Our dealers keep losing small warehouses and assembly plants that want pallets moved without a forklift. They need a low mobile robot that drives under a standing pallet table, picks it up and carries it along our grid of floor codes. It carries 1,000 kg, table and pallet included, with the load's centre up to 1.1 m above the floor and 60 mm off the middle. The tables exist: 1,200 mm square, 1,120 between the legs, underside 294 above the floor, carried on two 40 mm beams 460 apart. I want 30 mm free overhead when it drives in, 20 mm under its belly, and the table's legs 20 mm off the floor within 6 seconds. Racks stand close, so it has to turn on the spot inside a 1,300 mm circle while the load keeps its heading, a quarter turn in 12 seconds.

Laden it should do 1.3 m/s on dry indoor concrete. Joints and sills go up to 5 mm, and it may crawl over those. One charge lasts an 8-hour shift, a quarter of it driving laden and a quarter empty. It runs on 48 V, because it must use our docks: a 58 mm square head centred 132 mm above the floor, with a 20 x 48 contact tongue, corners rounded R4. Own mass 210 kg, for the dealers' vans. It works among people, so ISO 3691-4 applies. Dealers' mechanics do the service, and one person with hand tools must be able to swap the battery.

We'll build 1,000 a year, for at most 12,000 euros each in parts and labour. We're a sheet-metal and machining shop. All tooling together has to stay under 80,000 euros, and nobody here can spend hours shimming and aligning each machine.

# The design

## What a tall load does to a low robot

The load decides more than the weight. With its centre 1.1 m up, braking tips it forward, and that sets the supports, the lift and the bearing under the plate.

- Lift force: 1,000 kg plus about 60 kg of moving parts is 10.4 kN.
- Hard braking: 2.0 m/s² on 1,000 kg, 0.9 m above the lift, gives 1.8 kN m. A load 60 mm ahead adds 0.6, so 2.4 kN m.
- Rolling laden: about 1,240 kg x 9.81 x 0.02 = 243 N.

## Spending 260 mm of height

The table's underside less 30 mm leaves 264. From the floor I spend 25 on clearance and 6 on the base plate. The lift frame's top lies at 212 when down. A 36 mm slewing ring, a 12 mm plate and 3 mm of rubber, with 3 mm saved by milled seats, bring the top to 260.

The plate meets the table after 34 mm. A 60 mm stroke therefore raises the legs 26.

In plan the body is a circle cut by two flats and four corner facets. Over the safety edges it is 1,182 x 844, and no corner reaches beyond the 1,182 circle, so it can also turn under a standing table.

## The main choices

| Question | Chosen | Rejected, and why |
|---|---|---|
| Grip of the drive wheels | Rocker with drive wheel and front caster on each side | Sprung wheels: a laden turn needs about 1,050 N on each, 2.1 kN in all. That is about the empty robot's whole weight, so its casters would hardly press on the floor. |
| Lift | Four ball screws, 310 mm apart | Scissor: arms 300 long that start 50 high need 10.4 / tan 9.6° = 61 kN. Central column: with about 100 mm of guide, 2.4 kN m presses on it with 24 kN. |
| Driving the screws | One motor and one toothed belt | Four servos: three more motors and two more drivers against the cost limit, and they must be kept in step. |
| Body shell | Vacuum-formed covers | Injection moulds of this size would take most of the tooling budget. |

## Keeping two wheels on the floor

Each rocker's pivot is 230 mm from the drive wheel and 220 from the caster's swivel. With the caster trailing by 40, the wheel carries 180/410 = 44% of the pivot's load driving ahead and 260/490 = 53% astern, laden or empty. A swing of 2.5 degrees gives the wheel 10 mm each way.

The pivots are also the forward tipping line. With the load 60 ahead and 200 kg of body, tipping starts at 9.81 x (1,000 x 0.17 + 200 x 0.23) / 1,010 = 2.1 m/s². The motors' own peak, 3 x 2.39 x 20 / 0.85 = 169 N m a wheel, would brake 1,240 kg at 2.7, and rolling drag can add 0.2. That would tip the load, so stops are ramped at 1 m/s². A failed ramp or a power cut could still tip the load, so the drivers are set to brake with no more than 60 N m a wheel, and the spring brakes are bought with 2.5 N m at most, which is 2.5 x 20 / 0.85 = 59 at the wheel. A light load just as tall is the worst case: 300 kg then slows at 1,200 / 540 + 0.2 = 2.4 m/s², and tips at 9.81 x (300 x 0.17 + 200 x 0.23) / 310 = 3.1. Driving is limited to 80 N m, which spares the rear casters; the sills must be tested with that.

A 750 W servo gives 2.39 N m x 20 x 0.85 = 41 N m at each wheel. Steady rolling takes 12. A laden turn on the spot starts with an estimated 480 N m; over a track of 759 mm that is 63 N m a wheel, against the limit of 80. The bought gearbox carries the wheel on its own bearings; the supplier must confirm them for (750 + 135) / 2 x 53% = 235 kg, 57 mm out from its face, and for braking on top. Motor and gearbox lie in line with the axle and leave 200 mm between the motors for the floor camera. The side webs are notched for them, and a dowelled bar closes each notch.

The rear casters are fixed to the frame. Over a joint one of them may bear the whole rear share: 1,000 x 290/680 plus about 65 kg of body is 490 kg. Starting off at 1 m/s², with the load 1.0 m above the pivots, adds 1,000 x 1 x 1.0 / 0.68 = 1.5 kN, or 150 kg. With the forks still turned round from reversing, the total is about 680 kg, and at the limit of 80 N m about 700. The motors' own peak would make it about 800, which is the rating. To climb a 5 mm sill from rest, 490 kg on 75 mm wheels needs about 490 x 9.81 x 18.7 / 32.5 = 2.8 kN, more than the drives give, so sills take a run-up.

## Lifting without side load on the screws

A 400 W servo turns the 25 x 5 screws' nuts through 10:1 and a 2:1 belt: 1.27 N m x 20 x 2π / 0.005 x 0.7 = 22 kN, twice the need. At 12 mm/s the stroke takes 5 s.

Under hard braking with the load 60 ahead, the front screws carry 6.5 kN each, and the rear ones are pulled up with 1.3 kN. So each nut turns on two taper bearings set back to back, and cross pins hold the lift frame down on the screws. The screws float 0.3 mm each way at the top, and four 25 mm posts take the side loads. Each bushing finds its post before it is clamped, so the guides need no aligning by hand. The screws only have to be set to one height when the belt goes on.

Stops lie 2 mm past each end of the stroke. Below, four discs land on buffers; above, any one disc must bear the drive's full 28 kN. That is 483 MPa in its M10 screw, which must be class 10.9; the blow at full speed is still to be worked out.

## Holding the load's heading

A four-point slewing ring takes thrust and tipping moment in 36 mm of height. A second 400 W servo turns it through 25:1 and 168/21 teeth: 1.27 x 200 x 0.8 = 203 N m. Nothing electrical turns with the plate, so there is no slip ring to pay for.

## Stopping among people

One safety scanner looks ahead through a slot in the nose. Two safety edges run round the ends, and each corner has a stop button. A second scanner would cost money, so reversing and turning on the spot are limited to 0.1 m/s, and the plate to 6 degrees a second over the floor. Laden, the 1,200 mm table stands out past the edges, and its legs could crush someone unfelt. So once the lift has left its lower switch, the safety controller bars reversing, as the robot can turn round under its load, and keeps the load itself from turning unless a safe signal tells it that people are shut out.

## Materials and processes for 1,000 a year

| Pieces | Material | Process | What it asks of the shape |
|---|---|---|---|
| Frame plates, tie bars | S355 | Laser; frame welded | The lift's seats are milled in one plane after welding |
| Skirts | S235 | Laser, roll, bend | Straight facets between bends |
| Covers, nose sill | ABS | Vacuum forming | 1 degree of draft on the covers' walls, round edges |
| Charge panel, lenses | ABS, PC | Injection moulding | Small moulds, even walls |
| Rockers, pivot brackets | Ductile iron | Sand casting, milling | Draft, and stock on the machined faces |
| Lift frame, top plate, lift bases | 6061-T6 | Laser, routing or milling | Flat plates with shallow seats |
| Hubs, rims, screw seats, pedestals | 6061-T6 | Turning | Round parts |
| Nut sleeves, pivot pins | C45 | Turning; pins hardened and ground | |
| Pinion | 16MnCr5 | Hobbing, case-hardening | |
| Treads | TPU | Injected round the rim | A rib on the rim to grip |
| Plate mats | NBR | Die cutting | One shape for all four |
| Brackets, trays, housings | S235, 5052 | Laser, bend | |

Aluminium above the frame keeps mass down. Motors, gearboxes, screws, bearings, ring, casters, battery and most electronics are bought.

## Power and cables

A 48 V, 40 Ah battery holds 1,920 Wh, or 240 W over eight hours. Driving as the brief describes takes about 120 W on average at 80% efficiency. That leaves 120 W for electronics, lifting and starts. The 24 V side can draw 6.5 A, or 156 W, so its average must be worked out, and the battery enlarged if that is too much. Cables pass through edged windows in the webs, and each loop to a moving part starts at a tie mount.

## Assembly and service

1. Weld, machine and coat the frame; fit edges, lights, buttons and rear casters.
2. Lower in the two lift bases with their screw units and posts.
3. Lower in the rockers with their drives, close the webs, fit housings and wheels.
4. Fit lift drive, belt, electronics and harness.
5. Lower the lift frame, push in the cross pins, clamp the bushings, fit deck frame, ring and plate.
6. Fit battery, charging contacts and covers.

For a new battery, the rear cover and the contacts' upright come off, and the 20.5 kg pack is raised 24 mm, over the skirt, and drawn out at the tail. For a new belt, the covers, plate, deck frame and guards come off, the cross pins are drawn, and lift frame and ring lift off together.

## Against the brief

| Target | Verdict |
|---|---|
| 1,000 kg, centre 1.1 m up and 60 off | Lift, casters and forward tipping met by calculation: at the torque limits a caster bears 700 kg of its 800, and the full load slows at 1,200 / 1,240 + 0.2 = 1.2 m/s² and tips forward at 2.1; sideways tipping in curves to be worked out, and the speed there limited to suit; the rockers' fatigue life to be tested |
| 30 mm overhead, 20 below | Met: 34 and 25, or 20.5 under the caster forks; the earthing strap trails on the floor |
| Legs 20 mm up in 6 s | 26 in 5 s by geometry; sag under an off-centre load to be tested |
| Turn inside 1,300 mm | Met: 1,182 |
| Quarter turn in 12 s | Met: 0.1 m/s at a radius of 0.59 m takes 9.3 s |
| 1.3 m/s | Met: 860 degrees a second on 200 mm wheels gives 1.5 |
| 5 mm sills | To be tested, at a crawl only and with a run-up. Stopped against a sill when laden, it can't climb with 1.6 kN or back off, so it needs a safe way to reverse |
| 8-hour shift | To be tested |
| Our docks, 48 V | Fit met: 3 mm free round the head, 2 round the tongue; the contacts lie 3 mm deep in their housing, so whether the tongue's own reach them must be checked |
| 210 kg | Missed: the parts add up to an estimated 241 without the nuts' brakes; 31 kg and the brakes' own mass must come out of frame and plates, and their strength be checked, or can the dealers' vans take it? |
| ISO 3691-4 | Missed until the nuts' brakes are in; then to be tested, the two torque limits and the controller's two bars included |
| Battery swap by one person | To be tested |
| Our floor codes | Not shown: the camera's field, 107 mm up over a 100 mm opening, must be checked against the codes' size |
| No hours of aligning | Not shown: setting screws, taper bearings and belt must be timed |
| 12,000 euros, 80,000 of tooling | Not costed; one belt, one scanner, no slip ring and formed covers serve them, but parts, labour and tooling must be priced before release |

Weak spots; the first and third must be mended, the others are for the buyer to judge:

- One brake holds the load through one belt. If the belt breaks, the table sinks 26 mm onto its legs. At speed that could topple the load, so each nut needs a spring brake of its own for 6,500 x 0.005 / 2π = 5.2 N m, at some cost in mass and room. Whether one fits round the sleeve, in the 36 mm between seat and pulley, must still be checked.
- Rear casters without a rocker can load one caster alone. They keep the body stiff in roll.
- Reversing is slow, and barred when laden.
- If the load itself has to turn, 90 degrees takes 15 s.

The model that follows has neither the nuts' brakes, nor a safe way to reverse laden, nor the saving in mass. The first two hold up its release; the mass waits for the buyer's answer.

design.py (build123d, millimetres) builds the pieces and their assembly, and ends with product, the parts list, where each made piece names the folder of its shop programs. Its other words: bodies: what moves as one, the first standing still; joins: how the copies of a body hold; joints: a tree, each at 0 in the pose drawn; stops: copies that meet at the end of a range; couples: gears, screws, belts and cables; rolls: how it runs on the floor; cables: drawn only; order: each copy with the way it comes from, and how far; show: about six seconds of the product at work; along: threaded on before the wire is fixed; carries: the load of its use; yearly: how many are made in a year; spec: the ratings, loads, sizes and flows of such a product; drives: what moves each axis; tools: tool points with their payload. Part 1 of 4:

FILE: design.py
"""Low-profile pallet AMR, 1,000 kg, under its pallet table. The nose points to -y; +x is the robot's left side."""
from functools import cache
from math import acos, asin, atan2, cos, degrees, hypot, radians, sin, tan

from build123d import *


# ---- Outline in plan: a circle, cut by two flat sides and four corner facets
nose_r, nose_angle, nose_flat = 575, 25, 10
facet_angle, facet_l, corner_r = 35.5, 181, 11
sides = (1, -1)  # left, right
ends = (-1, 1)  # nose, tail

# ---- Covers, vacuum-formed and trimmed
cover_t, cover_gap, seam = 3, 3, 0.5  # cover_gap: to the skirt, at the screws
draft = 1  # the walls lean in, so that the covers leave their tools
deck_z, deck_r, opening_r, trim_r = 223, 10, 285, 3.5
brow_z, brow_angle, brow_r = 194, 30, 8  # the bevel over the nose's slot
hem_z, band_z, band_y, tail_band_x = 78, 125, 386, 235
slot_z0, slot_z1, slot_y, sill_r, sill_x = 143, 171, 505, 6, 400
window_w, window_y, window_l, window_corner = 104, 557, 72, 10.5
pocket_w, pocket_z, pocket_y, port_w, port_h = 64, 132, 555, 24, 52
pocket_r, pocket_mouth_r = cover_t / 2, 3  # the pocket's inside corners and its mouth
hatch_w, hatch_h, hatch_z, hatch_r, hatch_line, hatch_lap = 100, 116, 146, 6, 1, 8  # the panel round the charging port
hatch_flange_t, hatch_flange_z = 2, 96  # its flange ends over the skirt's lip
lobe_w, lobe_y = 108, 331  # room for the turn drive
seam_notch_x, seam_notch_w = 398, 10  # over each wheel
cover_screws_y, cover_screw_z, cover_hole_d = (145, 305), 88, 7.5
deck_screw_x, deck_screw_y = 386, 40  # these join the seam
cover_head, cover_shoulder = (12, 2), (6, 3.3)  # diameter and height; the screws tighten on their shoulders, not on the plastic
cover_seat_d, cover_spigot_d = 16, 7

# ---- Welded frame
clearance, base_t, base_lip, base_corner_r = 25, 6, 3, 1.5
floor_z = clearance + base_t
web_t, web_top, side_web_x = 8, 150, 250
cross_webs_y = (-295, -95, 90, 328)  # front faces
web_window_x, web_window_l, window_h, window_r, web_window_z, side_window_z = 152, 152, 64, 12, 80, 76
side_window_y, side_window_l = 215, 190
notch_y, notch_z, notch_r, ear_y, ear_z = 50, 45, 26, 112, 179
tie_t, tie_h, tie_holes_y, tie_dowels_y, tie_z = 8, 25, (-82, -62, 62, 82), (-100, 100), 167
bridge_t, bridge_x, bridge_y, bridge_corner, bridge_notch = 10, 280, 537, (108, 67), (140, 505)
pad_t, pad_l = 12, 220
pad_rib_t, pad_rib_y, pad_rib = 6, 65, ((100, 50), (40, 62), (12, 140))  # out from the side web, height
well_x, well_y, caster_well_d, camera_well_d = 308, 84, 190, 100
faced = 1  # depth of the seats that are milled flat for the lift bases and under the top plate

# ---- Deck frame and wheel housings, which carry the covers' decks
deck_frame_t, deck_frame_w, deck_wings, deck_arm_w, deck_arm_end = 5, 40, (788, 200), 30, 6
deck_frame_z = deck_z - cover_t - deck_frame_t
deck_posts_x, deck_post_h = (-230, -70, 70, 230), deck_frame_z - web_top
deck_pad_d, deck_pad_h, deck_pads = 20, 4, ((70, 498), (280, 455))  # stuck under the rear deck; they stand over the battery's walls
housing_t, housing_x, housing_edge_x, housing_y, housing_gap = 2, 349, 401, 107, 0.3
housing_slot_w, housing_slot_z, housing_foot_w, housing_bolt_x = 98, 111, 14, 340

# ---- Skirts, arches, bumpers and corner panels
skirt_in, skirt_t, skirt_y, skirt_lip_z, skirt_top_z, tail_lip_z = 4, 3, 109.5, 98, 130, 94
tow_hole_d, tow_hole_y, tow_hole_z = 22, 255, 64
arch_r, arch_inner_r, arch_rise, arch_top_z, arch_t = 131, 109, 3, 215.5, 5  # arch_rise: room for the wheel's travel
bumper_y, bumper_z, bumper_h, bumper_out = 142, 32, 19, 16
bumper_screw_y, edge_lead_y, edge_lead_d = 350, 375, 7
bumper_end_y, bumper_sink_d, bumper_floor = 155, 9, 4  # the screws in the edges' dead ends go in from outside
rail_notch_x, rail_notch_w = 29, 12
panel_z, light_z = 100, 66
stop_at, selector_at, sounder_at, buttons_at = 40, 108, 152, (84, 108, 132, 156)  # along a facet, from its outer corner
large_hole_d, small_hole_d = 22.4, 16.2  # IEC 60947-5-1 panel holes
stop_h, selector_h = 13, 12  # both stay 7 or more behind the safety edge
lens_l, lens_w, lens_h, lens_t, lens_boss_x, lens_boss_d = 166, 18, 5, 1.5, 68, 6
light_slot, light_board, board_t = (116, 11), (150, 16), 1.6

# ---- Drive wheels
wheel_d, wheel_w, wheel_x, axle_z = 200, 49, 355, 100
rim_d, rim_bore, rim_web, rim_bolt_circle = 172, 160, 14, 130
crown_d, crown_w = 186, 35  # the knurled rib that keys the tread
hub_d, hub_x, hub_h, hub_flange_d, hub_flange_t, hub_recess = 110, 378, 25, 148, 12, 4
output_d, output_circle, output_pin_d, output_pin_l = 68, 52, 12, 18
gear_d, gear_body_d, gear_flange_d, gear_circle, gear_face_x, gear_back, wheel_ratio = 90, 80, 118, 106, 322, 60, 20

# ---- Rockers and casters
pivot_x, pivot_y, pin_d, rocker_swing = 305, -230, 25, 2.5  # the wheel travels 10 each way
beam_w, beam_h, knee_y, crank_y = 30, 54, -120, 108
neck_h, neck_from, neck_to, neck_root = 34, 50, 92, 150  # over the caster's sweep, measured from its swivel; a step in the floor twists the beam here
knee_r, beam_root_r = 50, 5  # inside the knee, and where the beam meets hub and caster pad
rocker_hub_d, thrust_face_d, boss_d, boss_flats, boss_t = 56, 46, 126, 121, 20
caster_pad, caster_pad_t = (110, 92), 12
cheek_t, cheek_gap, cast_gap, cheek_w, foot_l, foot_t = 16, 58, 50, 56, 114, 10
bush_d, bush_l, bush_flange_d, bush_flange_t = 28, 16.5, 35, 1.5  # wrapped flanged bush, ISO 3547
pin_head_d, pin_head_t, end_play = 34, 4, 0.3
pin_play = 0.03  # the pin is ground to f7, for bushes that close as they are pressed in
rocker_hub_l = cheek_gap - 2 * bush_flange_t - end_play
bracket_bolts, bracket_dowels = (72, 84), ((-14, -22), (14, 22))
swing_stop_y, swing_stop_d, swing_stop_l, swing_stop_af, swing_stop_head, swing_nut_h = 95, 12, 25, 18, 7.5, 10.8
washer_d, washer_t = 22, 2  # on shaft ends
# Twin wheels roll round each other: a laden turn on the spot starts with 480 N m of the 640 that the drive wheels' grip gives.
caster_x, caster_y, caster_h, caster_d, caster_w, caster_trail = 135, 450, 100, 75, 40, 40
caster_track, caster_leg_t, caster_axle_d, caster_recess, swivel_d = 52, 10, 17, 4, 80
caster_plate, caster_holes = (100, 84, 8), (80, 60)

# ---- Servo motors by frame size: pilot, bolt circle, screw, shaft d and l, lengths of stator, brake and encoder, corner cut
servos = {80: (70, 90, 6, 19, 35, 95, 40, 27, 26), 60: (50, 70, 5, 14, 30, 80, 35, 25, 18)}
angle_gear_reach, angle_gear_pilot, angle_gear_circle, angle_shaft_d, angle_shaft_l, angle_shoulder = 55, 40, 62, 16, 37, 5

# ---- Lift
stroke, overtravel, screw_d, screw_lead, screw_xy = 60, 2, 25, 5, 155  # overtravel: from each end of the stroke to its stop
post_d, post_x, post_y, post_top = 25, 60, 138, 241
post_thread, post_thread_l = 6, 14
pedestal_d, pedestal_top_d, pedestal_h, pedestal_foot_h, pedestal_circle = 64, 42, 76, 24, 48
lift_base_l, lift_base_w, lift_base_t, recess = 464, 104, 11, 3
lift_base_bolt_x, lift_base_bolt_y = 218, 35
lift_base_z = floor_z - faced
seat_z = lift_base_z + lift_base_t
recess_z = seat_z - recess
seat_d, seat_h, seat_circle, seat_lip_d = 92, 79, 80, 61
bearing_bore, bearing_d, taper_w = 40, 68, 19  # 32008 X
lower_cup_z, upper_cup_z = 77, 89  # the cups lie back to back on the seat's lip
seal_bore, seal_w, locknut_d, locknut_h = 50, 8, 56, 12  # shaft seal DIN 3760; slotted nut GUK
sleeve_z, sleeve_top, sleeve_head_d, sleeve_head_h, sleeve_bore, sleeve_pocket = 44, 163, 64, 44, 27, 36
nut_d, nut_l, nut_flange_d, nut_flange_t, nut_circle, nut_angles = 40, 51, 62, 10, 51, (-45, 0, 45, 135, 180, 225)  # 25 x 5, flange to DIN 69051 form A
stop_d, stop_t, stop_thread = 30, 10, 10  # one disc and its screw bear the drive's whole 28 kN
buffer_d, buffer_t = 36, 3
disc_z = recess_z + buffer_t + overtravel
spigot_d, spigot_h, spigot_play = 20, 17.5, 0.6  # the screws float by this play, so that side loads go to the posts
thrust_washer_d, thrust_washer_t, cross_pin_d, cross_pin_l = 36, 1.5, 8, 80
hold_play = 0.05  # over each cross pin in its screw, and round it in the lift frame: the frame tilts 0.3 mrad, and the bushings allow 1.0
belt_pitch, belt_z, belt_w, belt_t, large_teeth, small_teeth = 5, 156, 20, 2, 60, 30  # HTD 5M
pulley_z, pulley_h, pulley_web = 153, 26, 6
lift_drive_y, lift_drive_z, lift_drive_depth, lift_ratio = -243, 141, 55, 10
idler_d, idler_x, idler_y = 35, 50, -207
drive_bracket_t, drive_bracket_w, drive_bracket_y, drive_bracket_z, drive_bracket_bolts = 5, 144, -186, 80, (40, (90, 110))
bushing_d, bushing_l, bushing_flange_d, bushing_flange_t, bushing_circle, bushing_play = 40, 58, 62, 8, 51, 0.06  # plain, with the flange of an LMF 25
mount_d, mount_t, mount_hole_d = 66, 12, 7  # each bushing's mount finds its post within 0.5 before it is clamped
switch_z, switch_tip_y, flag_y, flag_t, flag_w, flag_bolts = 77, 121, 123, 2, 50, ((-15, 142), (15, 142))

# ---- Lift frame, turntable and plate
carriage_d, carriage_z, carriage_t = 556, 192, 20
carriage_top = carriage_z + carriage_t
carriage_lobe, carriage_window, carriage_window_x = (84, 322), (110, 170), 110
ring_seat_h, gear_pocket_w, gear_pocket_h, gear_pocket_r = 2, 64, 8, 7
ring_z, cross_pin_z, nip_screw_z = carriage_top - ring_seat_h, carriage_z + 9, carriage_top - 6
guard_t, guard_h, guard_gap, guard_hole_d, guard_screws = 1.5, 57, 20, 5, (0, 60, 120, 180, 240, 300)  # raised, the band still reaches 8 under the deck's top
nip_w, nip_y, nip_step_y, nip_gap, nip_screw_x = 86, 253.5, 283, 3, 10  # pinion and guard stand out at the tail
module, ring_teeth, pinion_teeth, backlash, turn_ratio = 3, 168, 21, 0.25, 25
ring_bore, ring_race_d, ring_h, ring_step, inner_circle, outer_circle, ring_bolts = 404, 455, 36, 5, 430, 476, 16
pinion_y = module * (ring_teeth + pinion_teeth) / 2
pinion_hub_d, pinion_hub_h, pinion_w, pinion_pocket_d, turn_drive_depth = 32, 9, 29, 24, 88
zero_y = 180
plate_l, plate_w, plate_t, plate_cut, plate_r = 950, 750, 12, (90, 135), 30
plate_hole_d = 100  # for the load camera
plate_z = ring_z + ring_h - faced
mat_t, mat_r, mat_gap, mat_margin = 3, 262, 40, 15

# ---- Electrics
battery, battery_y, battery_corner, battery_ears = (600, 174, 106), 426, (65, 48), [(x, 98) for x in (-150, -90, 90, 150)]  # 10.7 litres for 1,920 Wh
driver, driver_holes, bay_x, bay_y = (116, 218, 40), (96, 202), 320, 217
standoff_h, shelf, shelf_x, shelf_notch, shelf_t, tray_t = 70, (132, 218), 10, (38, 180), 5, 4
shelf_z = floor_z + 4 + standoff_h
fuse_y, contactor_y, busbar_y, resistor_y, converter_y, safety_y = 72, 16, -32, -72, 52, -43
unit_x, unit_l, unit_holes_x = 30, 68, 40
tray_w, tray_y, tray_z, tray_flange_z, tray_bolts_x, tray_bolt_z = 440, -440, 146, 116, (-170, -90, 90, 170), 125
tray_slot, tray_slot_y = (110, 30), -327
computer, computer_at, computer_holes = (130, 80, 45), (95, -392), (146, 56)
control_board, board_at, board_holes, board_standoff = (150, 86), (-95, -390), (140, 76), 10
socket_row, socket_y = 108, 34  # two rows of sockets on the control board
driver_rows, driver_pitch, computer_pitch, terminal_pitch, terminal_x = (-48, -29), 24, 15, 10, 26
antenna_x, antenna_y = 192, -328
upright_t, upright_w, upright_top, upright_foot, upright_bolts, upright_foot_bolts = 4, 124, 135, 38, (30, (98, 126)), (52, 24)
scanner_upright_w, scanner_flange, scanner_foot_bolts, scanner_plugs, scanner_plugs_z = 84, 24, (28, 24), (44, 24), 160
scanner_y, contacts_y = -458, 525
camera_holes_x, camera_z, camera_leg_x, camera_foot_x, camera_arm_x, camera_bracket_w, camera_bracket_t = 32, 137, -55, -88, 44, 60, 4
camera_bolts = ((-75, -18), (-75, 18))
trim_t, trim_lip = 1.5, 3
strap_w, strap_t, strap_at, strap_reach, strap_tail = 12, 2, (322, 96), 17, 15  # the earthing strap hangs through the left wheel's well
holder_h, holder_grip, holder_half, holder_tie_d, holder_at = 26, 19, 12, 12.6, (106, 90)  # holder_at: on a side web

# ---- Pallet table and its load
table_w, table_tube, table_wall, table_under, table_deck_t, table_foot_t = 1200, 40, 3, 294, 2, 3
gusset_l, gusset_t, gusset_in, weld_r, leg_holes_z, leg_hole = 50, 4, 6, 3, (44, 263), (15, 11)
table_beam_y = 230
table_top = table_under + table_tube + table_deck_t
table_at, table_turn, pallet_x = (15, 25), 41, 30
pallet_l, pallet_w, pallet_board, pallet_block, pallet_corner = 1200, 800, 22, 78, 15  # EN 13698-1
pallet_h = 3 * pallet_board + pallet_block
collar_h, collar_t, collars, hinge_w, hinge_t, hinge_end, knuckles = 195, 20, 3, 56, 1.25, 3, 7
tongue_w, tongue_l, hinge_rib_w, hinge_rib_h = 42, 30, 7, 1.5
hinge_ribs = ((30, 160, 42, 0), (17, 130, 16, 0), (30, 100, 42, 0), (19, 62, 26, -50), (30, 36, 42, 0))  # middle from the corner and from below, length, slant

# ---- Metric screws: pitch, clearance hole, cap head, countersunk head, hexagon key
metric = {3: (0.5, 3.4, 5.5, 6.7, 2.5), 4: (0.7, 4.5, 7, 9, 3), 5: (0.8, 5.5, 8.5, 11.2, 4), 6: (1, 6.6, 10, 13.4, 5), 8: (1.25, 9, 13, 17.9, 6), 10: (1.5, 11, 16, 22.4, 8),
          12: (1.75, 13.5, 18, 26.9, 10)}
dowel_d, dowel_l, sensor_hole_d = 8, 16, 12.5
drill_point = 0.3  # of the diameter, at 118 degrees
edge_break = 0.4  # the chamfer on the open edges and holes of base plate, top plate, front skirt, wheel hubs and rims
clinch_d = {3: 4.2, 4: 5.4}  # holes for clinch standoffs M3 and clinch nuts M4
standing = (Align.CENTER, Align.CENTER, Align.MIN)
hanging = (Align.CENTER, Align.CENTER, Align.MAX)


# ======== Patterns and shared features

def circle_of(d, count, start=0):
    return [(d / 2 * cos(radians(start + 360 * k / count)), d / 2 * sin(radians(start + 360 * k / count))) for k in range(count)]


def corners_of(l, w):
    return [(x * l / 2, y * w / 2) for x in sides for y in ends]


def shifted(points, x, y):
    return [(u + x, v + y) for u, v in points]


def facing(origin, way, across=None):
    """A place whose z axis points along way."""
    return Plane(origin=origin, x_dir=across, z_dir=way).location


def turned(profile):
    """Revolves the (radius, z) profile about z."""
    with BuildSketch(Plane.XZ) as section:
        Polygon(*profile, align=None)
    revolve(section.sketch, Axis.Z)


def holes(points, d, z=0):
    with Locations(*[(x, y, z) for x, y in points]):
        Hole(d / 2)


def bores(places, d, depth):
    """Blind holes that run against each place's z axis."""
    with Locations(*places):
        Cylinder(d / 2, depth, align=hanging, mode=Mode.SUBTRACT)


def drilled(places, d, depth):
    """Blind holes that end in the drill's point."""
    bores(places, d, depth)
    with Locations(*[place * Pos(0, 0, -depth) for place in places]):
        Cone(0, d / 2, drill_point * d, align=hanging, mode=Mode.SUBTRACT)


def tapped(places, d, depth):
    """Blind threads, drilled two pitches deeper."""
    pitch = metric[d][0]
    bores(places, d, depth)
    bores(places, d - pitch, depth + 2 * pitch)


def countersunk(places, d, depth):
    with Locations(*places):
        CounterSinkHole(metric[d][1] / 2, metric[d][3] / 2, depth, 90)


def on_top(points, z):
    return [Pos(x, y, z) for x, y in points]


def underneath(points, z):
    return [Pos(x, y, z) * Rot(180, 0, 0) for x, y in points]


def folded(points, t, r, width):
    """A strip whose middle runs through the (y, z) points, bent with inner radius r, width wide along x."""
    with BuildSketch(Plane.YZ) as section:
        with BuildLine():
            FilletPolyline(*points, radius=r + t / 2)
            offset(amount=t / 2, side=Side.BOTH)
        make_face()
        for tip, inner in ((points[0], points[1]), (points[-1], points[-2])):
            with Locations(Location(tip, degrees(atan2(tip[1] - inner[1], tip[0] - inner[0])))):
                Rectangle(t, 2 * t, align=(Align.MIN, Align.CENTER), mode=Mode.SUBTRACT)
    extrude(section.sketch, width / 2, both=True)


def outward(angle):
    return Vector(sin(radians(angle)), -cos(radians(angle)))


inner_corner = outward(nose_angle) * (nose_r - corner_r) + outward(nose_angle + 90) * nose_flat
outer_corner = inner_corner + outward(facet_angle + 90) * facet_l
side_x = outer_corner.X + corner_r
slope = tan(radians(draft))


def skin(z):
    """How far the covers' outside is inset from the outline at this height."""
    return skirt_in - cover_gap - cover_t + (z - cover_screw_z) * slope


def plan(inset, y_end):
    """The nose half of the outline as far back as y_end, inset by so much."""
    r, last = corner_r - inset, (side_x - inset, y_end)
    with BuildSketch() as half:
        with BuildLine():
            nose = RadiusArc((0, inset - nose_r), outward(nose_angle) * (nose_r - inset), inset - nose_r)
            inner = RadiusArc(inner_corner + outward(nose_angle) * r, inner_corner + outward(facet_angle) * r, -r)
            outer = RadiusArc(outer_corner + outward(facet_angle) * r, outer_corner + outward(90) * r, -r)
            Line(nose @ 1, inner @ 0)
            Line(inner @ 1, outer @ 0)
            Polyline(outer @ 1, last, (0, y_end), nose @ 0)
        make_face()
        mirror(about=Plane.YZ)
    return half.sketch


def facet(end, side, along, z, inset=skirt_in):
    """A place on a corner panel, z outward and y up."""
    p = outer_corner + outward(facet_angle) * (corner_r - inset) - outward(facet_angle + 90) * along
    way = Vector(side * sin(radians(facet_angle)), end * cos(radians(facet_angle)), 0)
    return facing((side * p.X, -end * p.Y, z), way, Vector(0, 0, 1).cross(way))


def flank(end, side, y, z, inset):
    """A place on a flat side, z outward."""
    return facing((side * (side_x - inset), end * y, z), (side, 0, 0), (0, 0, 1))


def bumper_places(end, inset):
    z = bumper_z + bumper_h / 2
    return [flank(end, s, bumper_screw_y, z, inset) for s in sides] + [facet(end, s, facet_l / 2, z, inset) for s in sides]


def bumper_ends(end, inset):
    return [flank(end, s, bumper_end_y, bumper_z + bumper_h / 2, inset) for s in sides]


def edge_lead(end, side):
    """Where a safety edge's lead passes the skirt."""
    return flank(end, side, edge_lead_y, bumper_z + bumper_h / 2, skirt_in)


def cover_places(end, inset):
    return [flank(end, s, y, cover_screw_z, inset) for s in sides for y in cover_screws_y]


arch_x = side_x - skirt_in
panels = [(end, side) for end in ends for side in sides]
screw_places = corners_of(2 * screw_xy, 2 * screw_xy)
post_places = corners_of(2 * post_x, 2 * post_y)
caster_places = [(side * caster_x, end * caster_y) for end, side in panels]
lift_base_bolts = [(x, e * lift_base_bolt_y) for x in (-lift_base_bolt_x, 0, lift_base_bolt_x) for e in ends]
lift_base_dowels = [(s * lift_base_bolt_x, 0) for s in sides]
lift_base_seats = [(s * screw_xy, 0) for s in sides]
lift_base_posts = [(s * post_x, post_y - screw_xy) for s in sides]
seat_bolts = circle_of(seat_circle, 4, 45)
pedestal_bolts = circle_of(pedestal_circle, 4, 45)
gear_bolts = circle_of(gear_circle, 8, 22.5)
angle_gear_bolts = circle_of(angle_gear_circle, 4, 45)
bushing_bolts, mount_bolts = circle_of(bushing_circle, 4, 45), circle_of(bushing_circle, 4)
mount_holes = [p for x, y in post_places for p in shifted(mount_bolts, x, y)]
cross_pin_ways = [Vector(x, y).normalized() for x, y in screw_places]
cross_pin_places = [facing(way * carriage_d / 2 + Vector(0, 0, cross_pin_z), way, (0, 0, 1)) for way in cross_pin_ways]
swing_stops = [(0, e * swing_stop_y) for e in ends]
inner_bolts = circle_of(inner_circle, ring_bolts, 180 / ring_bolts)
outer_bolts = circle_of(outer_circle, ring_bolts, 180 / ring_bolts)
camera_holes = [(s * camera_holes_x, 0) for s in sides]
standoff_places = [p for s in sides for p in shifted(corners_of(*driver_holes), s * bay_x, bay_y)]
upright_foot_holes, scanner_foot_holes = ([(s * x, y) for s in sides] for x, y in (upright_foot_bolts, scanner_foot_bolts))
upright_feet = shifted(scanner_foot_holes, 0, scanner_y) + shifted(upright_foot_holes, 0, contacts_y - upright_t)
housing_flat_y = housing_y - 2 * housing_t  # where the bends of its ends begin
housing_bolt_y = housing_flat_y - housing_foot_w / 2
housing_bolts = corners_of(2 * housing_bolt_x, 2 * housing_bolt_y)
deck_screws = [(s * deck_screw_x, e * deck_screw_y) for e in ends for s in sides]
deck_posts = [(x, y + web_t / 2) for y in (cross_webs_y[0], cross_webs_y[-1]) for x in deck_posts_x]
unit_holes = [(s * unit_holes_x, 0) for s in sides]
nip_places = [facing((s * nip_screw_x, carriage_lobe[1], nip_screw_z), (0, 1, 0), (0, 0, 1)) for s in sides]
guard_places = [facing((x, y, carriage_z + carriage_t / 2), (x, y, 0), (0, 0, 1)) for x, y in [circle_of(carriage_d, 1, a)[0] for a in guard_screws]]


# ======== Welded frame

base_seat = (lift_base_l + 2, lift_base_w + 2, 11)
base_taps = {6: upright_feet, 5: standoff_places + list(camera_bolts) + housing_bolts + [strap_at]}
base_seat_taps = [p for e in ends for p in shifted(lift_base_bolts, 0, e * screw_xy)]
base_dowels = [p for e in ends for p in shifted(lift_base_dowels, 0, e * screw_xy)]


def base_outline():
    """The base plate in plan, with its wells for wheels, casters and camera."""
    with BuildSketch() as blank:
        add(plan(-base_lip, 0))
        mirror(about=Plane.XZ)
        with Locations(*[(s * (well_x + 100), 0) for s in sides]):
            RectangleRounded(200, 2 * well_y, 15, mode=Mode.SUBTRACT)
        fillet([v for v in blank.vertices() if abs(v.X) > side_x and abs(v.Y) < 2 * well_y], base_corner_r)
        with Locations(*[(s * rail_notch_x, -nose_r - base_lip) for s in sides]):
            RectangleRounded(rail_notch_w, 11, 2, mode=Mode.SUBTRACT)
        fillet([v for v in blank.vertices() if v.Y < -nose_r - 1 and abs(v.X) > 1], base_corner_r)
        with Locations(*caster_places):
            Circle(caster_well_d / 2, mode=Mode.SUBTRACT)
        Circle(camera_well_d / 2, mode=Mode.SUBTRACT)
    return blank.sketch


def make_base_plate():
    with BuildPart() as p:
        extrude(base_outline(), base_t, dir=(0, 0, 1))
        chamfer(p.faces().filter_by(Plane.XY).edges(), edge_break)
        with BuildSketch(Plane.XY.offset(base_t)):
            with Locations(*[(0, e * screw_xy) for e in ends]):
                RectangleRounded(*base_seat)
        extrude(amount=-faced, mode=Mode.SUBTRACT)
        for d, points in base_taps.items():
            holes(points, d)
        holes(base_seat_taps, 6)
        holes(base_dowels, dowel_d)
    return p.part


def make_side_web():
    """x along the robot, y up from the floor. The drive motor drops into the notch."""
    front, toe, step, rear = cross_webs_y[0] - 8, pivot_y - pad_l / 2, cross_webs_y[-1] + web_t, caster_y + 20
    with BuildPart() as p:
        with BuildSketch() as s:
            Polygon((toe, floor_z + 2 * pad_t), (toe, floor_z), (rear, floor_z), (rear, caster_h), (step, caster_h), (step, web_top), (ear_y, web_top), (ear_y, ear_z), (notch_y, ear_z), (notch_y, notch_z),
                    (-notch_y, notch_z), (-notch_y, ear_z), (-ear_y, ear_z), (-ear_y, web_top), (front, web_top), align=None)
            fillet([v for v in s.vertices() if abs(v.X) <= ear_y + 1 and v.Y > notch_z + 1], 5)
            fillet([v for v in s.vertices() if abs(v.Y - notch_z) < 1], notch_r)
            with Locations((side_window_y, side_window_z)):
                RectangleRounded(side_window_l, window_h, window_r, mode=Mode.SUBTRACT)
        extrude(amount=web_t)
        holes([(y, tie_z) for y in tie_holes_y], metric[8][1])
        holes([(y, tie_z) for y in tie_dowels_y], dowel_d)
        holes([holder_at], 5)
    return p.part


cross_web_taps = [(x, tray_bolt_z) for x in tray_bolts_x]
deck_post_taps = [facing((x, web_top, web_t / 2), (0, 1, 0), (1, 0, 0)) for x in deck_posts_x]
drive_bracket_holes = [(s * drive_bracket_bolts[0], z) for s in sides for z in drive_bracket_bolts[1]]


def make_cross_web():
    """x across the robot, y up from the floor. All four are alike."""
    with BuildPart() as p:
        with BuildSketch():
            with Locations((0, (floor_z + web_top) / 2)):
                Rectangle(2 * (side_web_x - web_t), web_top - floor_z)
            with Locations(*[(s * web_window_x, web_window_z) for s in sides]):
                RectangleRounded(web_window_l, window_h, window_r, mode=Mode.SUBTRACT)
        extrude(amount=web_t)
        holes([(0, switch_z), (0, switch_z + stroke - 2)], sensor_hole_d)
        holes(drive_bracket_holes, metric[5][1])
        holes(cross_web_taps, 5)
        tapped(deck_post_taps, 4, 10)
    return p.part


bridge_caster_bolts = [p for s in sides for p in shifted(corners_of(*caster_holes), s * caster_x, caster_y)]
battery_bolts = shifted(battery_ears, 0, battery_y)


def make_bridge():
    """Stands on the rear casters and carries the battery."""
    front, (notch_w, notch_start) = cross_webs_y[-1] + web_t, bridge_notch
    with BuildPart() as p:
        with BuildSketch() as s:
            Polygon((0, front), (bridge_x, front), (bridge_x, bridge_y - bridge_corner[1]), (bridge_x - bridge_corner[0], bridge_y), (notch_w / 2, bridge_y), (notch_w / 2, notch_start), (0, notch_start), align=None)
            fillet([v for v in s.vertices() if v.X > 1], 10)
            mirror(about=Plane.YZ)
        extrude(amount=bridge_t)
        countersunk(on_top(bridge_caster_bolts, bridge_t), 8, bridge_t)
        holes(battery_bolts, 6)
    return p.part


def make_pivot_pad():
    with BuildPart() as p:
        with BuildSketch():
            RectangleRounded(2 * (pivot_x - side_web_x), pad_l, 6)
        extrude(amount=pad_t)
        holes(corners_of(*bracket_bolts), 10)
        holes(swing_stops, swing_stop_d)
        holes(bracket_dowels, dowel_d)
    return p.part


def make_pad_rib():
    """Takes the pivot's moment from the pad into the side web. x outward from the web, y up from the floor."""
    with BuildPart() as p:
        with BuildSketch():
            Polygon((0, floor_z + pad_t), (pad_rib[0][0], floor_z + pad_t), *pad_rib, (0, pad_rib[-1][1]), align=None)
        extrude(amount=pad_rib_t)
    return p.part


def make_tie_bar():
    """Closes the notch in a side web over the drive motor. A dowel at each end takes the frame's 4.5 kN, at 90 MPa of shear."""
    with BuildPart() as p:
        with BuildSketch():
            RectangleRounded(2 * ear_y, tie_h, 4)
        extrude(amount=tie_t)
        holes([(y, 0) for y in tie_holes_y], 8)
        holes([(y, 0) for y in tie_dowels_y], dowel_d)
    return p.part


def skirt_wall():
    """The bent band with what nose and tail have in common."""
    with BuildPart() as p:
        with BuildSketch(Plane.XY.offset(floor_z)):
            add(plan(skirt_in, -skirt_y))
            add(plan(skirt_in + skirt_t, 0), mode=Mode.SUBTRACT)
        extrude(amount=skirt_top_z - floor_z)
        with Locations((0, 12 - band_y, skirt_lip_z)):
            Box(2 * nose_r, nose_r, web_top, align=(Align.CENTER, Align.MIN, Align.MIN), mode=Mode.SUBTRACT)
        for s in sides:
            with BuildSketch(Plane(facet(-1, s, facet_l / 2, light_z))):
                RectangleRounded(*light_slot, 3)
                with Locations((-lens_boss_x, 0), (lens_boss_x, 0)):
                    Circle(lens_boss_d / 2 + 0.3)
            extrude(amount=-skirt_t, mode=Mode.SUBTRACT)
            bores([facet(-1, s, stop_at, panel_z)], large_hole_d, skirt_t)
        bores(bumper_places(-1, skirt_in), metric[4][1], skirt_t)
        bores(bumper_ends(-1, skirt_in), clinch_d[4], skirt_t)
        bores(cover_places(-1, skirt_in), cover_spigot_d, skirt_t)
        bores([edge_lead(-1, s) for s in sides], edge_lead_d, skirt_t)
    return p.part


tow_holes = [flank(-1, s, tow_hole_y, tow_hole_z, skirt_in) for s in sides]


def make_front_skirt():
    with BuildPart() as p:
        add(skirt_wall())
        bores([facet(-1, 1, selector_at, panel_z)], large_hole_d, skirt_t)
        bores([facet(-1, 1, sounder_at, panel_z)] + [facet(-1, -1, along, panel_z) for along in buttons_at], small_hole_d, skirt_t)
        bores(tow_holes, tow_hole_d, skirt_t)
    return p.part


def make_rear_skirt():
    with BuildPart() as p:
        add(skirt_wall())
        with BuildSketch(Plane.XY.offset(tail_lip_z)):
            Polygon((0, 0), outward(3 - nose_angle) * 2 * nose_r, outward(nose_angle - 3) * 2 * nose_r, align=None)
        extrude(amount=web_top, mode=Mode.SUBTRACT)
    return p.part


def make_wheel_arch():
    """x along the robot, y up from the axle."""
    with BuildPart() as p:
        with BuildSketch():
            Circle(arch_r)
            with Locations((0, arch_rise / 2)):
                SlotCenterToCenter(arch_rise, 2 * arch_inner_r, rotation=90, mode=Mode.SUBTRACT)
            with Locations((0, (arch_top_z + floor_z) / 2 - axle_z)):
                Rectangle(3 * arch_r, arch_top_z - floor_z, mode=Mode.INTERSECT)
        extrude(amount=arch_t)
    return p.part


cover_seat_t = cover_gap - cover_seat_d / 2 * slope
cover_nut_profile = [(2, -skirt_t), (cover_spigot_d / 2 - 0.55, -skirt_t), (cover_spigot_d / 2 - 0.05, 0.5 - skirt_t), (cover_spigot_d / 2 - 0.05, 0),
                     (cover_seat_d / 2, 0), (cover_seat_d / 2, cover_seat_t), (2, cover_seat_t)]


def make_cover_nut():
    """Welded into the skirt. The cover lies on its broad face, and the screw's shoulder tightens on it."""
    with BuildPart() as p:
        turned(cover_nut_profile)
    return p.part


# ======== Wheel housings and deck frame

housing_low, housing_high = floor_z + 2 * housing_t, deck_frame_z - 2 * housing_t  # the wall's flat, between the bends of feet and roof
housing_flange_l = housing_edge_x - housing_x - 2 * housing_t
housing_feet = [(s * housing_bolt_y, housing_bolt_x) for s in sides]
housing_nuts = [(s * deck_screw_y, deck_screw_x) for s in sides]


def housing_foot():
    """Round-ended, so that it passes the rocker's crank on its way down."""
    t = housing_t
    with BuildPart() as p:
        folded([(housing_bolt_x, floor_z + t / 2), (housing_x + t / 2, floor_z + t / 2), (housing_x + t / 2, housing_low + t)], t, t, housing_foot_w)
        with Locations((0, housing_bolt_x, floor_z)):
            Cylinder(housing_foot_w / 2, t, align=standing)
    return p.part


def make_wheel_housing():
    """A folded pan that shuts the tyre off from the bays; here y points outward. Its slot drops over the gearbox, where the rocker's boss screens it."""
    t, outer = housing_t, (Align.CENTER, Align.MAX, Align.MIN)
    with BuildPart() as p:
        folded([(housing_x + t / 2, housing_low), (housing_x + t / 2, deck_frame_z - t / 2), (housing_edge_x, deck_frame_z - t / 2)], t, t, 2 * housing_flat_y)
        with BuildSketch(Plane.XY.offset(housing_low)):
            with Locations((0, housing_edge_x)):
                RectangleRounded(2 * housing_y, 2 * (housing_edge_x - housing_x), 2 * t)
                RectangleRounded(2 * (housing_y - t), 2 * (housing_edge_x - housing_x - t), t, mode=Mode.SUBTRACT)
                Rectangle(3 * housing_y, housing_y, align=(Align.CENTER, Align.MIN), mode=Mode.SUBTRACT)
        extrude(amount=housing_high - housing_low)
        with Locations(*[(s * (housing_y - t / 2), housing_edge_x, floor_z) for s in sides]):
            Box(t, housing_flange_l, deck_frame_z - t - housing_gap - floor_z, align=outer)
        with Locations((0, housing_edge_x, deck_frame_z - t)):
            Box(2 * housing_y, housing_flange_l, t, align=outer)
        with Locations(*[(x, 0) for x, _ in housing_feet]):
            add(housing_foot())
        with BuildSketch(Plane.XZ.offset(-housing_x)):
            SlotCenterToCenter(2 * housing_slot_z, housing_slot_w, rotation=90)
        extrude(amount=-t, mode=Mode.SUBTRACT)
        bores(on_top(housing_feet, floor_z + t), metric[5][1], t)
        bores(on_top(housing_nuts, deck_frame_z), clinch_d[4], t)
    return p.part


def make_deck_frame():
    """Lies under the rim of the decks' opening and under their seam, on eight posts and the two wheel housings."""
    with BuildPart() as p:
        with BuildSketch():
            Circle(opening_r + deck_frame_w)
            RectangleRounded(*deck_wings, 8)
            for x, y in deck_posts:
                with Locations((x, y / 2)):
                    RectangleRounded(deck_arm_w, abs(y) + 2 * deck_arm_end, 5)
            Circle(opening_r, mode=Mode.SUBTRACT)
            Rectangle(2 * deck_posts_x[2] - deck_arm_w, nose_r, align=(Align.CENTER, Align.MIN), mode=Mode.SUBTRACT)
        extrude(amount=deck_frame_t)
        countersunk(on_top(deck_posts, deck_frame_t), 4, deck_frame_t)
        holes(deck_screws, metric[4][1])
    return p.part


# ======== Covers and lights. Both covers are drawn with their end toward -y.

tool_z, tool_y = 60, 30  # the forming tools run on past hem and seam


def drafted_plug(w, h, r, z, y, depth, taper):
    """A rounded block that starts at -y and runs further that way; a negative taper widens it."""
    with BuildPart() as p:
        with BuildSketch(Plane.XZ.offset(y)):
            with Locations((0, z)):
                RectangleRounded(w, h, r)
        extrude(amount=depth, taper=taper)
    return p.part


def drafted_plan(inset, low, high, y_end, r):
    """The outline between two heights, inset from the covers' skin, with its top edge rounded."""
    with BuildPart() as p:
        extrude(Pos(0, 0, low) * plan(skin(low) + inset, y_end), high - low, dir=(0, 0, 1), taper=draft)
        fillet(p.edges().group_by(Axis.Z)[-1], r)
    return p.part


def brow(inset):
    """The bevel along the nose's upper edge, which dies out at the side corners."""
    lean, r = tan(radians(brow_angle)), nose_r - skin(brow_z) - inset / cos(radians(brow_angle))
    with BuildPart() as p:
        turned([(r + 20 * lean, brow_z - 20), (r + 40, brow_z - 20), (r + 40, brow_z + 40), (r - 40 * lean, brow_z + 40)])
    return p.part


@cache
def cover_body(end, inset):
    """The solid under the skin (inset 0) or the room inside the wall, which is the forming tool."""
    with BuildPart() as p:
        add(drafted_plan(inset, tool_z, deck_z - inset, tool_y, deck_r - inset))
        if end < 0:
            add(brow(inset), mode=Mode.SUBTRACT)
            fillet(p.faces().filter_by(GeomType.CONE).sort_by(lambda face: face.normal_at().Z)[-1].edges(), brow_r - inset)
    return p.part


@cache
def arch_trim():
    """Seen from the side, as (y, z)."""
    with BuildSketch() as s:
        with Locations((0, axle_z)):
            Circle(arch_r + seam)
        with Locations((0, arch_top_z + 1)):
            Rectangle(3 * arch_r, 2 * axle_z, align=(Align.CENTER, Align.MAX), mode=Mode.INTERSECT)
        fillet(s.vertices().group_by(Axis.Y)[-1], trim_r)
    return s.sketch


@cache
def opening_trim(end):
    """The opening round the lift, seen from above."""
    with BuildSketch() as s:
        Circle(opening_r)
        if end > 0:
            RectangleRounded(lobe_w, 2 * lobe_y, 2 * trim_r)
    return s.sketch


def seam_notch(side):
    """The notch at the end of the seam, seen from above."""
    with BuildSketch() as s:
        with Locations((side * (seam_notch_x + tool_y / 2), (tool_y - seam_notch_w) / 2)):
            RectangleRounded(tool_y, tool_y, trim_r)
    return s.sketch


def corner_trim(top):
    """The step up from the hem, seen from the side, as (y, z)."""
    with BuildSketch() as s:
        with Locations((-band_y, top)):
            RectangleRounded(nose_r, deck_z, trim_r, align=Align.MAX)
    return s.sketch


def tail_trim(side):
    """The opening over a rear corner panel, seen from the end, as (x, z)."""
    with BuildSketch() as s:
        with Locations((side * (tail_band_x + nose_r / 2), band_z - deck_z / 2)):
            RectangleRounded(nose_r, deck_z, trim_r)
    return s.sketch


def formed_cover(end):
    with BuildPart() as p:
        add(cover_body(end, 0))
        add(cover_body(end, cover_t), mode=Mode.SUBTRACT)
        with Locations((0, -seam, hem_z)):
            Box(2 * nose_r, 2 * nose_r, deck_z, align=(Align.CENTER, Align.MAX, Align.MIN), mode=Mode.INTERSECT)
        extrude(Plane.YZ * arch_trim(), nose_r, both=True, mode=Mode.SUBTRACT)
        extrude(Pos(0, 0, deck_z) * opening_trim(end), 2 * cover_t, both=True, mode=Mode.SUBTRACT)
        for s in sides:
            extrude(Pos(0, 0, deck_z) * seam_notch(s), deck_r, both=True, mode=Mode.SUBTRACT)
        bores(cover_places(-1, skin(hem_z) - 1) + on_top(deck_screws[:2], deck_z + 1), cover_hole_d, cover_t + 2)
    return p.part


def make_front_cover():
    with BuildPart() as p:
        add(formed_cover(-1))
        extrude(Plane.YZ * corner_trim(slot_z1), nose_r, both=True, mode=Mode.SUBTRACT)
    return p.part


def make_rear_cover():
    with BuildPart() as tail:
        extrude(Plane.YZ * corner_trim(band_z), nose_r, both=True)
        with BuildSketch(Plane.XZ):
            add([tail_trim(s) for s in sides])
        extrude(amount=2 * nose_r, mode=Mode.INTERSECT)
    with BuildPart() as p:
        add(formed_cover(1))
        add(tail.part, mode=Mode.SUBTRACT)
        add(drafted_plug(hatch_w, hatch_h, hatch_r, hatch_z, pocket_y, 40, 0), mode=Mode.SUBTRACT)
    return p.part


sill_top, sill_end_y = deck_z - cover_t, band_y + seam


@cache
def sill_body(inset):
    """A step: the lip and floor of the scanner's slot, and its back wall, which rises to the deck."""
    low, middle = slot_z0 - inset, window_w / 2 + 6
    with BuildPart() as wall:
        with BuildSketch(Plane.XY.offset(low - 1)) as s:
            Polygon((0, -slot_y), (middle, -slot_y), (sill_x, -band_y - 6), (sill_x, 2 * tool_y - band_y), (0, 2 * tool_y - band_y), align=None)
            mirror(about=Plane.YZ)
            fillet([v for v in s.vertices() if v.X], deck_r + 4)
            if inset:
                offset(amount=-inset)
        extrude(amount=sill_top - inset - low + 1, taper=2 * draft)
        fillet(wall.edges().group_by(Axis.Z)[-1], deck_r - inset)
    with BuildPart() as p:
        add(drafted_plan(inset, band_z - 15, low, 3 * tool_y - band_y, sill_r - inset))
        add(wall.part)
    return p.part


def sill_window():
    with BuildSketch() as s:
        with Locations((0, window_l / 2 - window_y)):
            RectangleRounded(window_w, window_l, window_corner)
    return s.sketch


def make_nose_sill():
    """Glued under the front cover's deck, which it stiffens."""
    with BuildPart() as p:
        add(sill_body(0))
        add(sill_body(cover_t), mode=Mode.SUBTRACT)
        with Locations((0, -sill_end_y, band_z)):
            Box(2 * nose_r, nose_r, deck_z, align=(Align.CENTER, Align.MAX, Align.MIN), mode=Mode.INTERSECT)
        extrude(sill_window(), deck_z, mode=Mode.SUBTRACT)
    return p.part


def tail_cone(inset):
    """What lies inside the tail's curved wall."""
    with BuildPart() as p:
        turned([(0, tool_z), (nose_r - skin(tool_z) - inset, tool_z), (nose_r - skin(deck_z + 20) - inset, deck_z + 20), (0, deck_z + 20)])
    return p.part


def charge_pocket(grow):
    """The pocket's room, grown by so much; its rounded floor keeps the wall even."""
    with BuildPart() as p:
        add(drafted_plug(pocket_w + 2 * grow, pocket_w + 2 * grow, 4 + grow, pocket_z, pocket_y - grow, 30 + grow, -3))
        fillet(p.edges().group_by(Axis.Y)[-1], pocket_r + grow)
    return p.part


def charge_port():
    return drafted_plug(port_w, port_h, 4, pocket_z, pocket_y - cover_t, cover_t, -3)


def make_charge_panel():
    """Lies flush in the rear cover's window; its flange is glued behind the wall."""
    flange_h = hatch_z + hatch_h / 2 + hatch_lap - hatch_flange_z
    with BuildPart() as flange:
        add(drafted_plug(hatch_w + 2 * hatch_lap, flange_h, hatch_r, hatch_flange_z + flange_h / 2, pocket_y, 40, 0))
        add(drafted_plug(hatch_w - hatch_lap, 2 * flange_h - 3 * hatch_lap, hatch_r, hatch_flange_z, pocket_y, 40, 0), mode=Mode.SUBTRACT)
        add(tail_cone(cover_t), mode=Mode.INTERSECT)
        add(tail_cone(cover_t + hatch_flange_t), mode=Mode.SUBTRACT)
    with BuildPart() as p:
        add(drafted_plug(hatch_w - 2 * hatch_line, hatch_h - 2 * hatch_line, hatch_r - hatch_line, hatch_z, pocket_y, 40, 0))
        add(tail_cone(cover_t), mode=Mode.SUBTRACT)
        add(charge_pocket(cover_t))
        add(tail_cone(0), mode=Mode.INTERSECT)
        add(charge_pocket(0), mode=Mode.SUBTRACT)
        root, mouth = (face.inner_wires()[0].edges() for face in p.faces().filter_by(GeomType.CONE).sort_by(SortBy.AREA)[-2:])
        fillet(root, pocket_r)
        fillet(mouth, pocket_mouth_r)
        add(flange.part)
        add(charge_port(), mode=Mode.SUBTRACT)
    return p.part


lens_bosses = [(-lens_boss_x, 0), (lens_boss_x, 0)]


def make_light_lens():
    """Lies on the skirt; its two bosses pass through and take the light board's screws."""
    with BuildPart() as p:
        with BuildSketch():
            RectangleRounded(lens_l, lens_w, 4)
        extrude(amount=lens_h, taper=3)
        fillet(p.edges().group_by(Axis.Z)[-1], 1.5)
        with BuildSketch():
            RectangleRounded(lens_l - 2 * lens_t, lens_w - 2 * lens_t, 2.5)
        extrude(amount=lens_h - lens_t, taper=3, mode=Mode.SUBTRACT)
        with Locations(*on_top(lens_bosses, -skirt_t)):
            Cone(lens_boss_d / 2 - 0.5, lens_boss_d / 2 - 0.35, skirt_t + lens_h - lens_t, align=standing)
        ceiling = p.faces().filter_by(Plane.XY).sort_by(Axis.Z)[-2]
        fillet(ceiling.outer_wire().edges(), lens_t / 2)
        bores(underneath(lens_bosses, -skirt_t), 1.7, skirt_t + lens_h - lens_t)
    return p.part


def make_light_board():
    with BuildPart() as p:
        with BuildSketch():
            RectangleRounded(*light_board, 2)
        extrude(amount=board_t)
        holes(lens_bosses, 2.7)
    return p.part


socket_rows = (("buttons", "front right light", "sounder", "front left light", "computer"), ("supply", "rear right light", "rear left light", "zero switch", "bus"))
board_sockets = {name: ((k / (len(row) - 1) - 0.5) * socket_row, e * socket_y) for e, row in zip(ends, socket_rows) for k, name in enumerate(row)}


def make_control_board():
    with BuildPart() as p:
        with BuildSketch():
            RectangleRounded(*control_board, 3)
        extrude(amount=board_t)
        holes(corners_of(*board_holes), 3.2)
    return p.part


# ======== Rockers, the left one drawn about its pivot

boss_x, boss_y = gear_face_x - pivot_x, -pivot_y
arm_x, arm_y = caster_x - pivot_x, -caster_y - pivot_y
arm_angle = degrees(atan2(knee_y - arm_y, -arm_x))
caster_seat = Pos(arm_x, arm_y, caster_h - axle_z) * Rot(0, 0, arm_angle)
gear_seat = facing((boss_x, boss_y, 0), (1, 0, 0), (0, 0, 1))
set_screw_l = 16


def rocker_boss(stock):
    """The disc that takes the gearbox; its faces lean from the parting, and the flat on top takes a riser."""
    r, inner, outer = boss_flats / 2, boss_x - stock, boss_x + boss_t - 0.5
    with BuildPart() as p:
        with BuildSketch(Plane.XZ.offset(-boss_y)):
            Polygon((inner, -r), (outer, -r), (outer + 2, 0), (outer, r), (inner, r), (inner - stock, 0), align=None)
        extrude(amount=boss_d, both=True)
        with Locations((boss_x, boss_y, 0)):
            Cylinder(boss_d / 2, 4 * boss_t, rotation=(0, 90, 0), mode=Mode.INTERSECT)
    return p.part


def rocker_casting(stock=0):
    """Parted on z = 0; stock lies on the gearbox's face and on the hub's ends."""
    half, bend = beam_w / 2, beam_w / 2 * tan(radians(45 - arm_angle / 2))
    across = Vector(sin(radians(arm_angle)), -cos(radians(arm_angle))) * half
    tip, joint_y = Vector(arm_x, arm_y) - Vector(cos(radians(arm_angle)), sin(radians(arm_angle))) * 25, boss_y - gear_flange_d / 2 - 8
    with BuildPart() as p:
        with BuildSketch() as beam:
            Polygon(tip + across, (half, knee_y - bend), (half, crank_y - 5), (boss_x + boss_t - 1, joint_y - 6), (boss_x + boss_t - 1, boss_y), (boss_x + 1.5, boss_y), (boss_x + 1.5, joint_y),
                    (-half, crank_y), (-half, knee_y + bend), tip - across, align=None)
            fillet(beam.vertices().sort_by_distance((-half, knee_y + bend))[0], knee_r)
        extrude(amount=neck_h + 1, both=True, taper=2)
        with BuildSketch(Plane(caster_seat * Rot(90, 0, 0))):
            Polygon((-60, 0), (neck_to, 0), (neck_root, -beam_h / 2), (caster_y, -beam_h / 2), (caster_y, beam_h / 2), (neck_root, beam_h / 2), (neck_to, neck_h), (neck_from, neck_h), align=None)
        extrude(amount=caster_y, both=True, mode=Mode.INTERSECT)
        with BuildSketch(Plane(caster_seat)):
            RectangleRounded(*caster_pad, 12)
        extrude(amount=caster_pad_t, taper=3)
        fillet([e for e in p.edges(Select.NEW) if e.is_interior], beam_root_r)
        with BuildSketch():
            end, land = rocker_hub_l / 2, thrust_face_d / 2
            Polygon((-end, 0), (end, 0), (end, land), (end - 3, rocker_hub_d / 2), (3 - end, rocker_hub_d / 2), (-end, land), align=None)
            if stock:
                Polygon((-end - 1.5 * stock, 0), (end + 1.5 * stock, 0), (end + stock, land), (-end - stock, land), align=None)
        revolve(axis=Axis.X)
        fillet(p.edges(Select.NEW), beam_root_r)
        add(rocker_boss(stock))
    return p.part

def make_left_rocker():
    with BuildPart() as p:
        add(rocker_casting())
        bores([gear_seat * Rot(180, 0, 0)], gear_d, 2 * boss_t)
        bores([gear_seat * place for place in underneath(gear_bolts, 0)], 5, 2 * boss_t)
        bores([facing((-rocker_hub_l, 0, 0), (-1, 0, 0))], pin_d, 2 * rocker_hub_l)
        bores([Pos(0, 0, rocker_hub_d)], 8, rocker_hub_d)
        countersunk([caster_seat * place for place in on_top(corners_of(*caster_holes), caster_pad_t)], 8, caster_pad_t)
    return p.part


def make_right_rocker():
    with BuildPart() as p:
        add(make_left_rocker())
        mirror(about=Plane.YZ, mode=Mode.REPLACE)
    return p.part


bracket_z = floor_z + pad_t
pivot_h = axle_z - bracket_z
bracket_w = cheek_gap + 2 * cheek_t
cheek_face_z = pivot_h - rocker_hub_d / 2 - 2  # the cheeks are milled inside down to here


def bracket_casting(stock=0):
    """A U on a foot, parted under the foot; stock lies under the foot, outside the cheeks and under the screws' heads."""
    with BuildPart() as p:
        with BuildSketch(Plane.XY.offset(-stock)):
            RectangleRounded(bracket_w + 8, foot_l, 12)
        extrude(amount=foot_t + stock, taper=2)
        with BuildSketch(Plane.YZ):
            with BuildLine():
                top = CenterArc((0, pivot_h), cheek_w / 2 - 2, 0, 180)
                Polyline(top @ 1, (-cheek_w / 2 - 2, 1), (cheek_w / 2 + 2, 1), top @ 0)
            make_face()
        extrude(amount=bracket_w / 2 + 1.75 * stock, both=True)
        with BuildSketch(Plane.XZ) as gap:
            Polygon((-cast_gap / 2, foot_t), (cast_gap / 2, foot_t), (cast_gap / 2 + 3, 2 * pivot_h), (-cast_gap / 2 - 3, 2 * pivot_h), align=None)
            fillet(gap.vertices().group_by(Axis.Y)[0], 4)
            if stock:
                for s in sides:
                    Polygon((s * (bracket_w / 2 + 1.75 * stock), foot_t), (s * bracket_w, 2 * pivot_h), (s * (bracket_w / 2 + 0.75 * stock), 2 * pivot_h), align=None)
        extrude(amount=foot_l, both=True, mode=Mode.SUBTRACT)
        if stock:
            with Locations(*on_top(corners_of(*bracket_bolts), foot_t)):
                Cone(9.5, 9, stock, align=standing)
    return p.part


def make_pivot_bracket():
    with BuildPart() as p:
        add(bracket_casting())
        with Locations((0, 0, cheek_face_z)):
            Box(cheek_gap, foot_l, 2 * pivot_h, align=standing, mode=Mode.SUBTRACT)
        bores([facing((bracket_w, 0, pivot_h), (1, 0, 0))], bush_d, 2 * bracket_w)
        holes(corners_of(*bracket_bolts), metric[10][1])
        holes(bracket_dowels, dowel_d)
    return p.part


pin_grip, pin_r = bracket_w + 1, (pin_d - pin_play) / 2
clip_d, clip_t = 23.9, 1.2  # DIN 471 for 25 mm
pivot_pin_profile = [(0, -pin_grip - 5), (pin_d / 2 - 1, -pin_grip - 5), (pin_r, -pin_grip - 4), (pin_r, -pin_grip - 1.5), (clip_d / 2, -pin_grip - 1.5), (clip_d / 2, -pin_grip),
                     (pin_r, -pin_grip), (pin_r, -pin_grip / 2 - 4.2), (pin_d / 2 - 1.5, -pin_grip / 2 - 4.2), (pin_d / 2 - 1.5, -pin_grip / 2 + 4.2), (pin_r, -pin_grip / 2 + 4.2),
                     (pin_r, 0), (pin_head_d / 2, 0), (pin_head_d / 2, pin_head_t - 1), (pin_head_d / 2 - 1, pin_head_t), (0, pin_head_t)]


def make_pivot_bush():
    """Steel-backed and lined with PTFE, so it runs dry, at 15 MPa of the 60 that it bears rocking. Pressed in from between the cheeks; the rocker's hub thrusts on its flange."""
    bore, seat, end = pin_d / 2 + 0.02, bush_d / 2 + 0.02, bush_flange_t - bush_l
    with BuildPart() as p:
        turned([(bore + 1, bush_flange_t), (bore, bush_flange_t - 1), (bore, end + 0.3), (bore + 0.3, end), (seat - 0.4, end), (seat, end + 0.8), (seat, 0), (bush_flange_d / 2, 0), (bush_flange_d / 2, bush_flange_t)])
    return p.part


def make_pivot_pin():
    """The rocker's set screw bears in the waist."""
    with BuildPart() as p:
        turned(pivot_pin_profile)
    return p.part


# ======== Drive wheels, with z along the axle, outward

wheel_hub_profile = [(0, hub_recess), (output_d / 2 + 0.02, hub_recess), (output_d / 2 + 0.02, 0.5), (output_d / 2 + 0.52, 0), (hub_flange_d / 2 - 1, 0), (hub_flange_d / 2, 1), (hub_flange_d / 2, hub_flange_t),
                     (hub_d / 2 - 0.02, hub_flange_t), (hub_d / 2 - 0.02, hub_h - 1.5), (hub_d / 2 - 1.52, hub_h), (0, hub_h)]
crown_z = (wheel_w - crown_w) / 2
rim_outside = [(rim_d / 2, 0), (rim_d / 2, crown_z), (crown_d / 2 - 2, crown_z), (crown_d / 2, crown_z + 2), (crown_d / 2, wheel_w - crown_z - 2), (crown_d / 2 - 2, wheel_w - crown_z),
               (rim_d / 2, wheel_w - crown_z), (rim_d / 2, wheel_w)]
wheel_rim_profile = [(rim_bore / 2 + 1, 0), *rim_outside, (hub_d / 2 + 1.5, wheel_w), (hub_d / 2, wheel_w - 1.5), (hub_d / 2, wheel_w - rim_web + 1), (hub_d / 2 + 1, wheel_w - rim_web),
                     (rim_bore / 2, wheel_w - rim_web), (rim_bore / 2, 1)]
hub_bolts, rim_bolts = circle_of(output_circle, 10), circle_of(rim_bolt_circle, 6, 15)
hub_bore_h, rim_bore_h = 6.5, 8.5


def make_wheel_hub():
    with BuildPart() as p:
        turned(wheel_hub_profile)
        holes(hub_bolts, metric[6][1])
        Hole(output_pin_d / 2 + 0.25)
        bores(on_top(hub_bolts, hub_h), 11, hub_bore_h)
        holes(rim_bolts, 8)
    return p.part
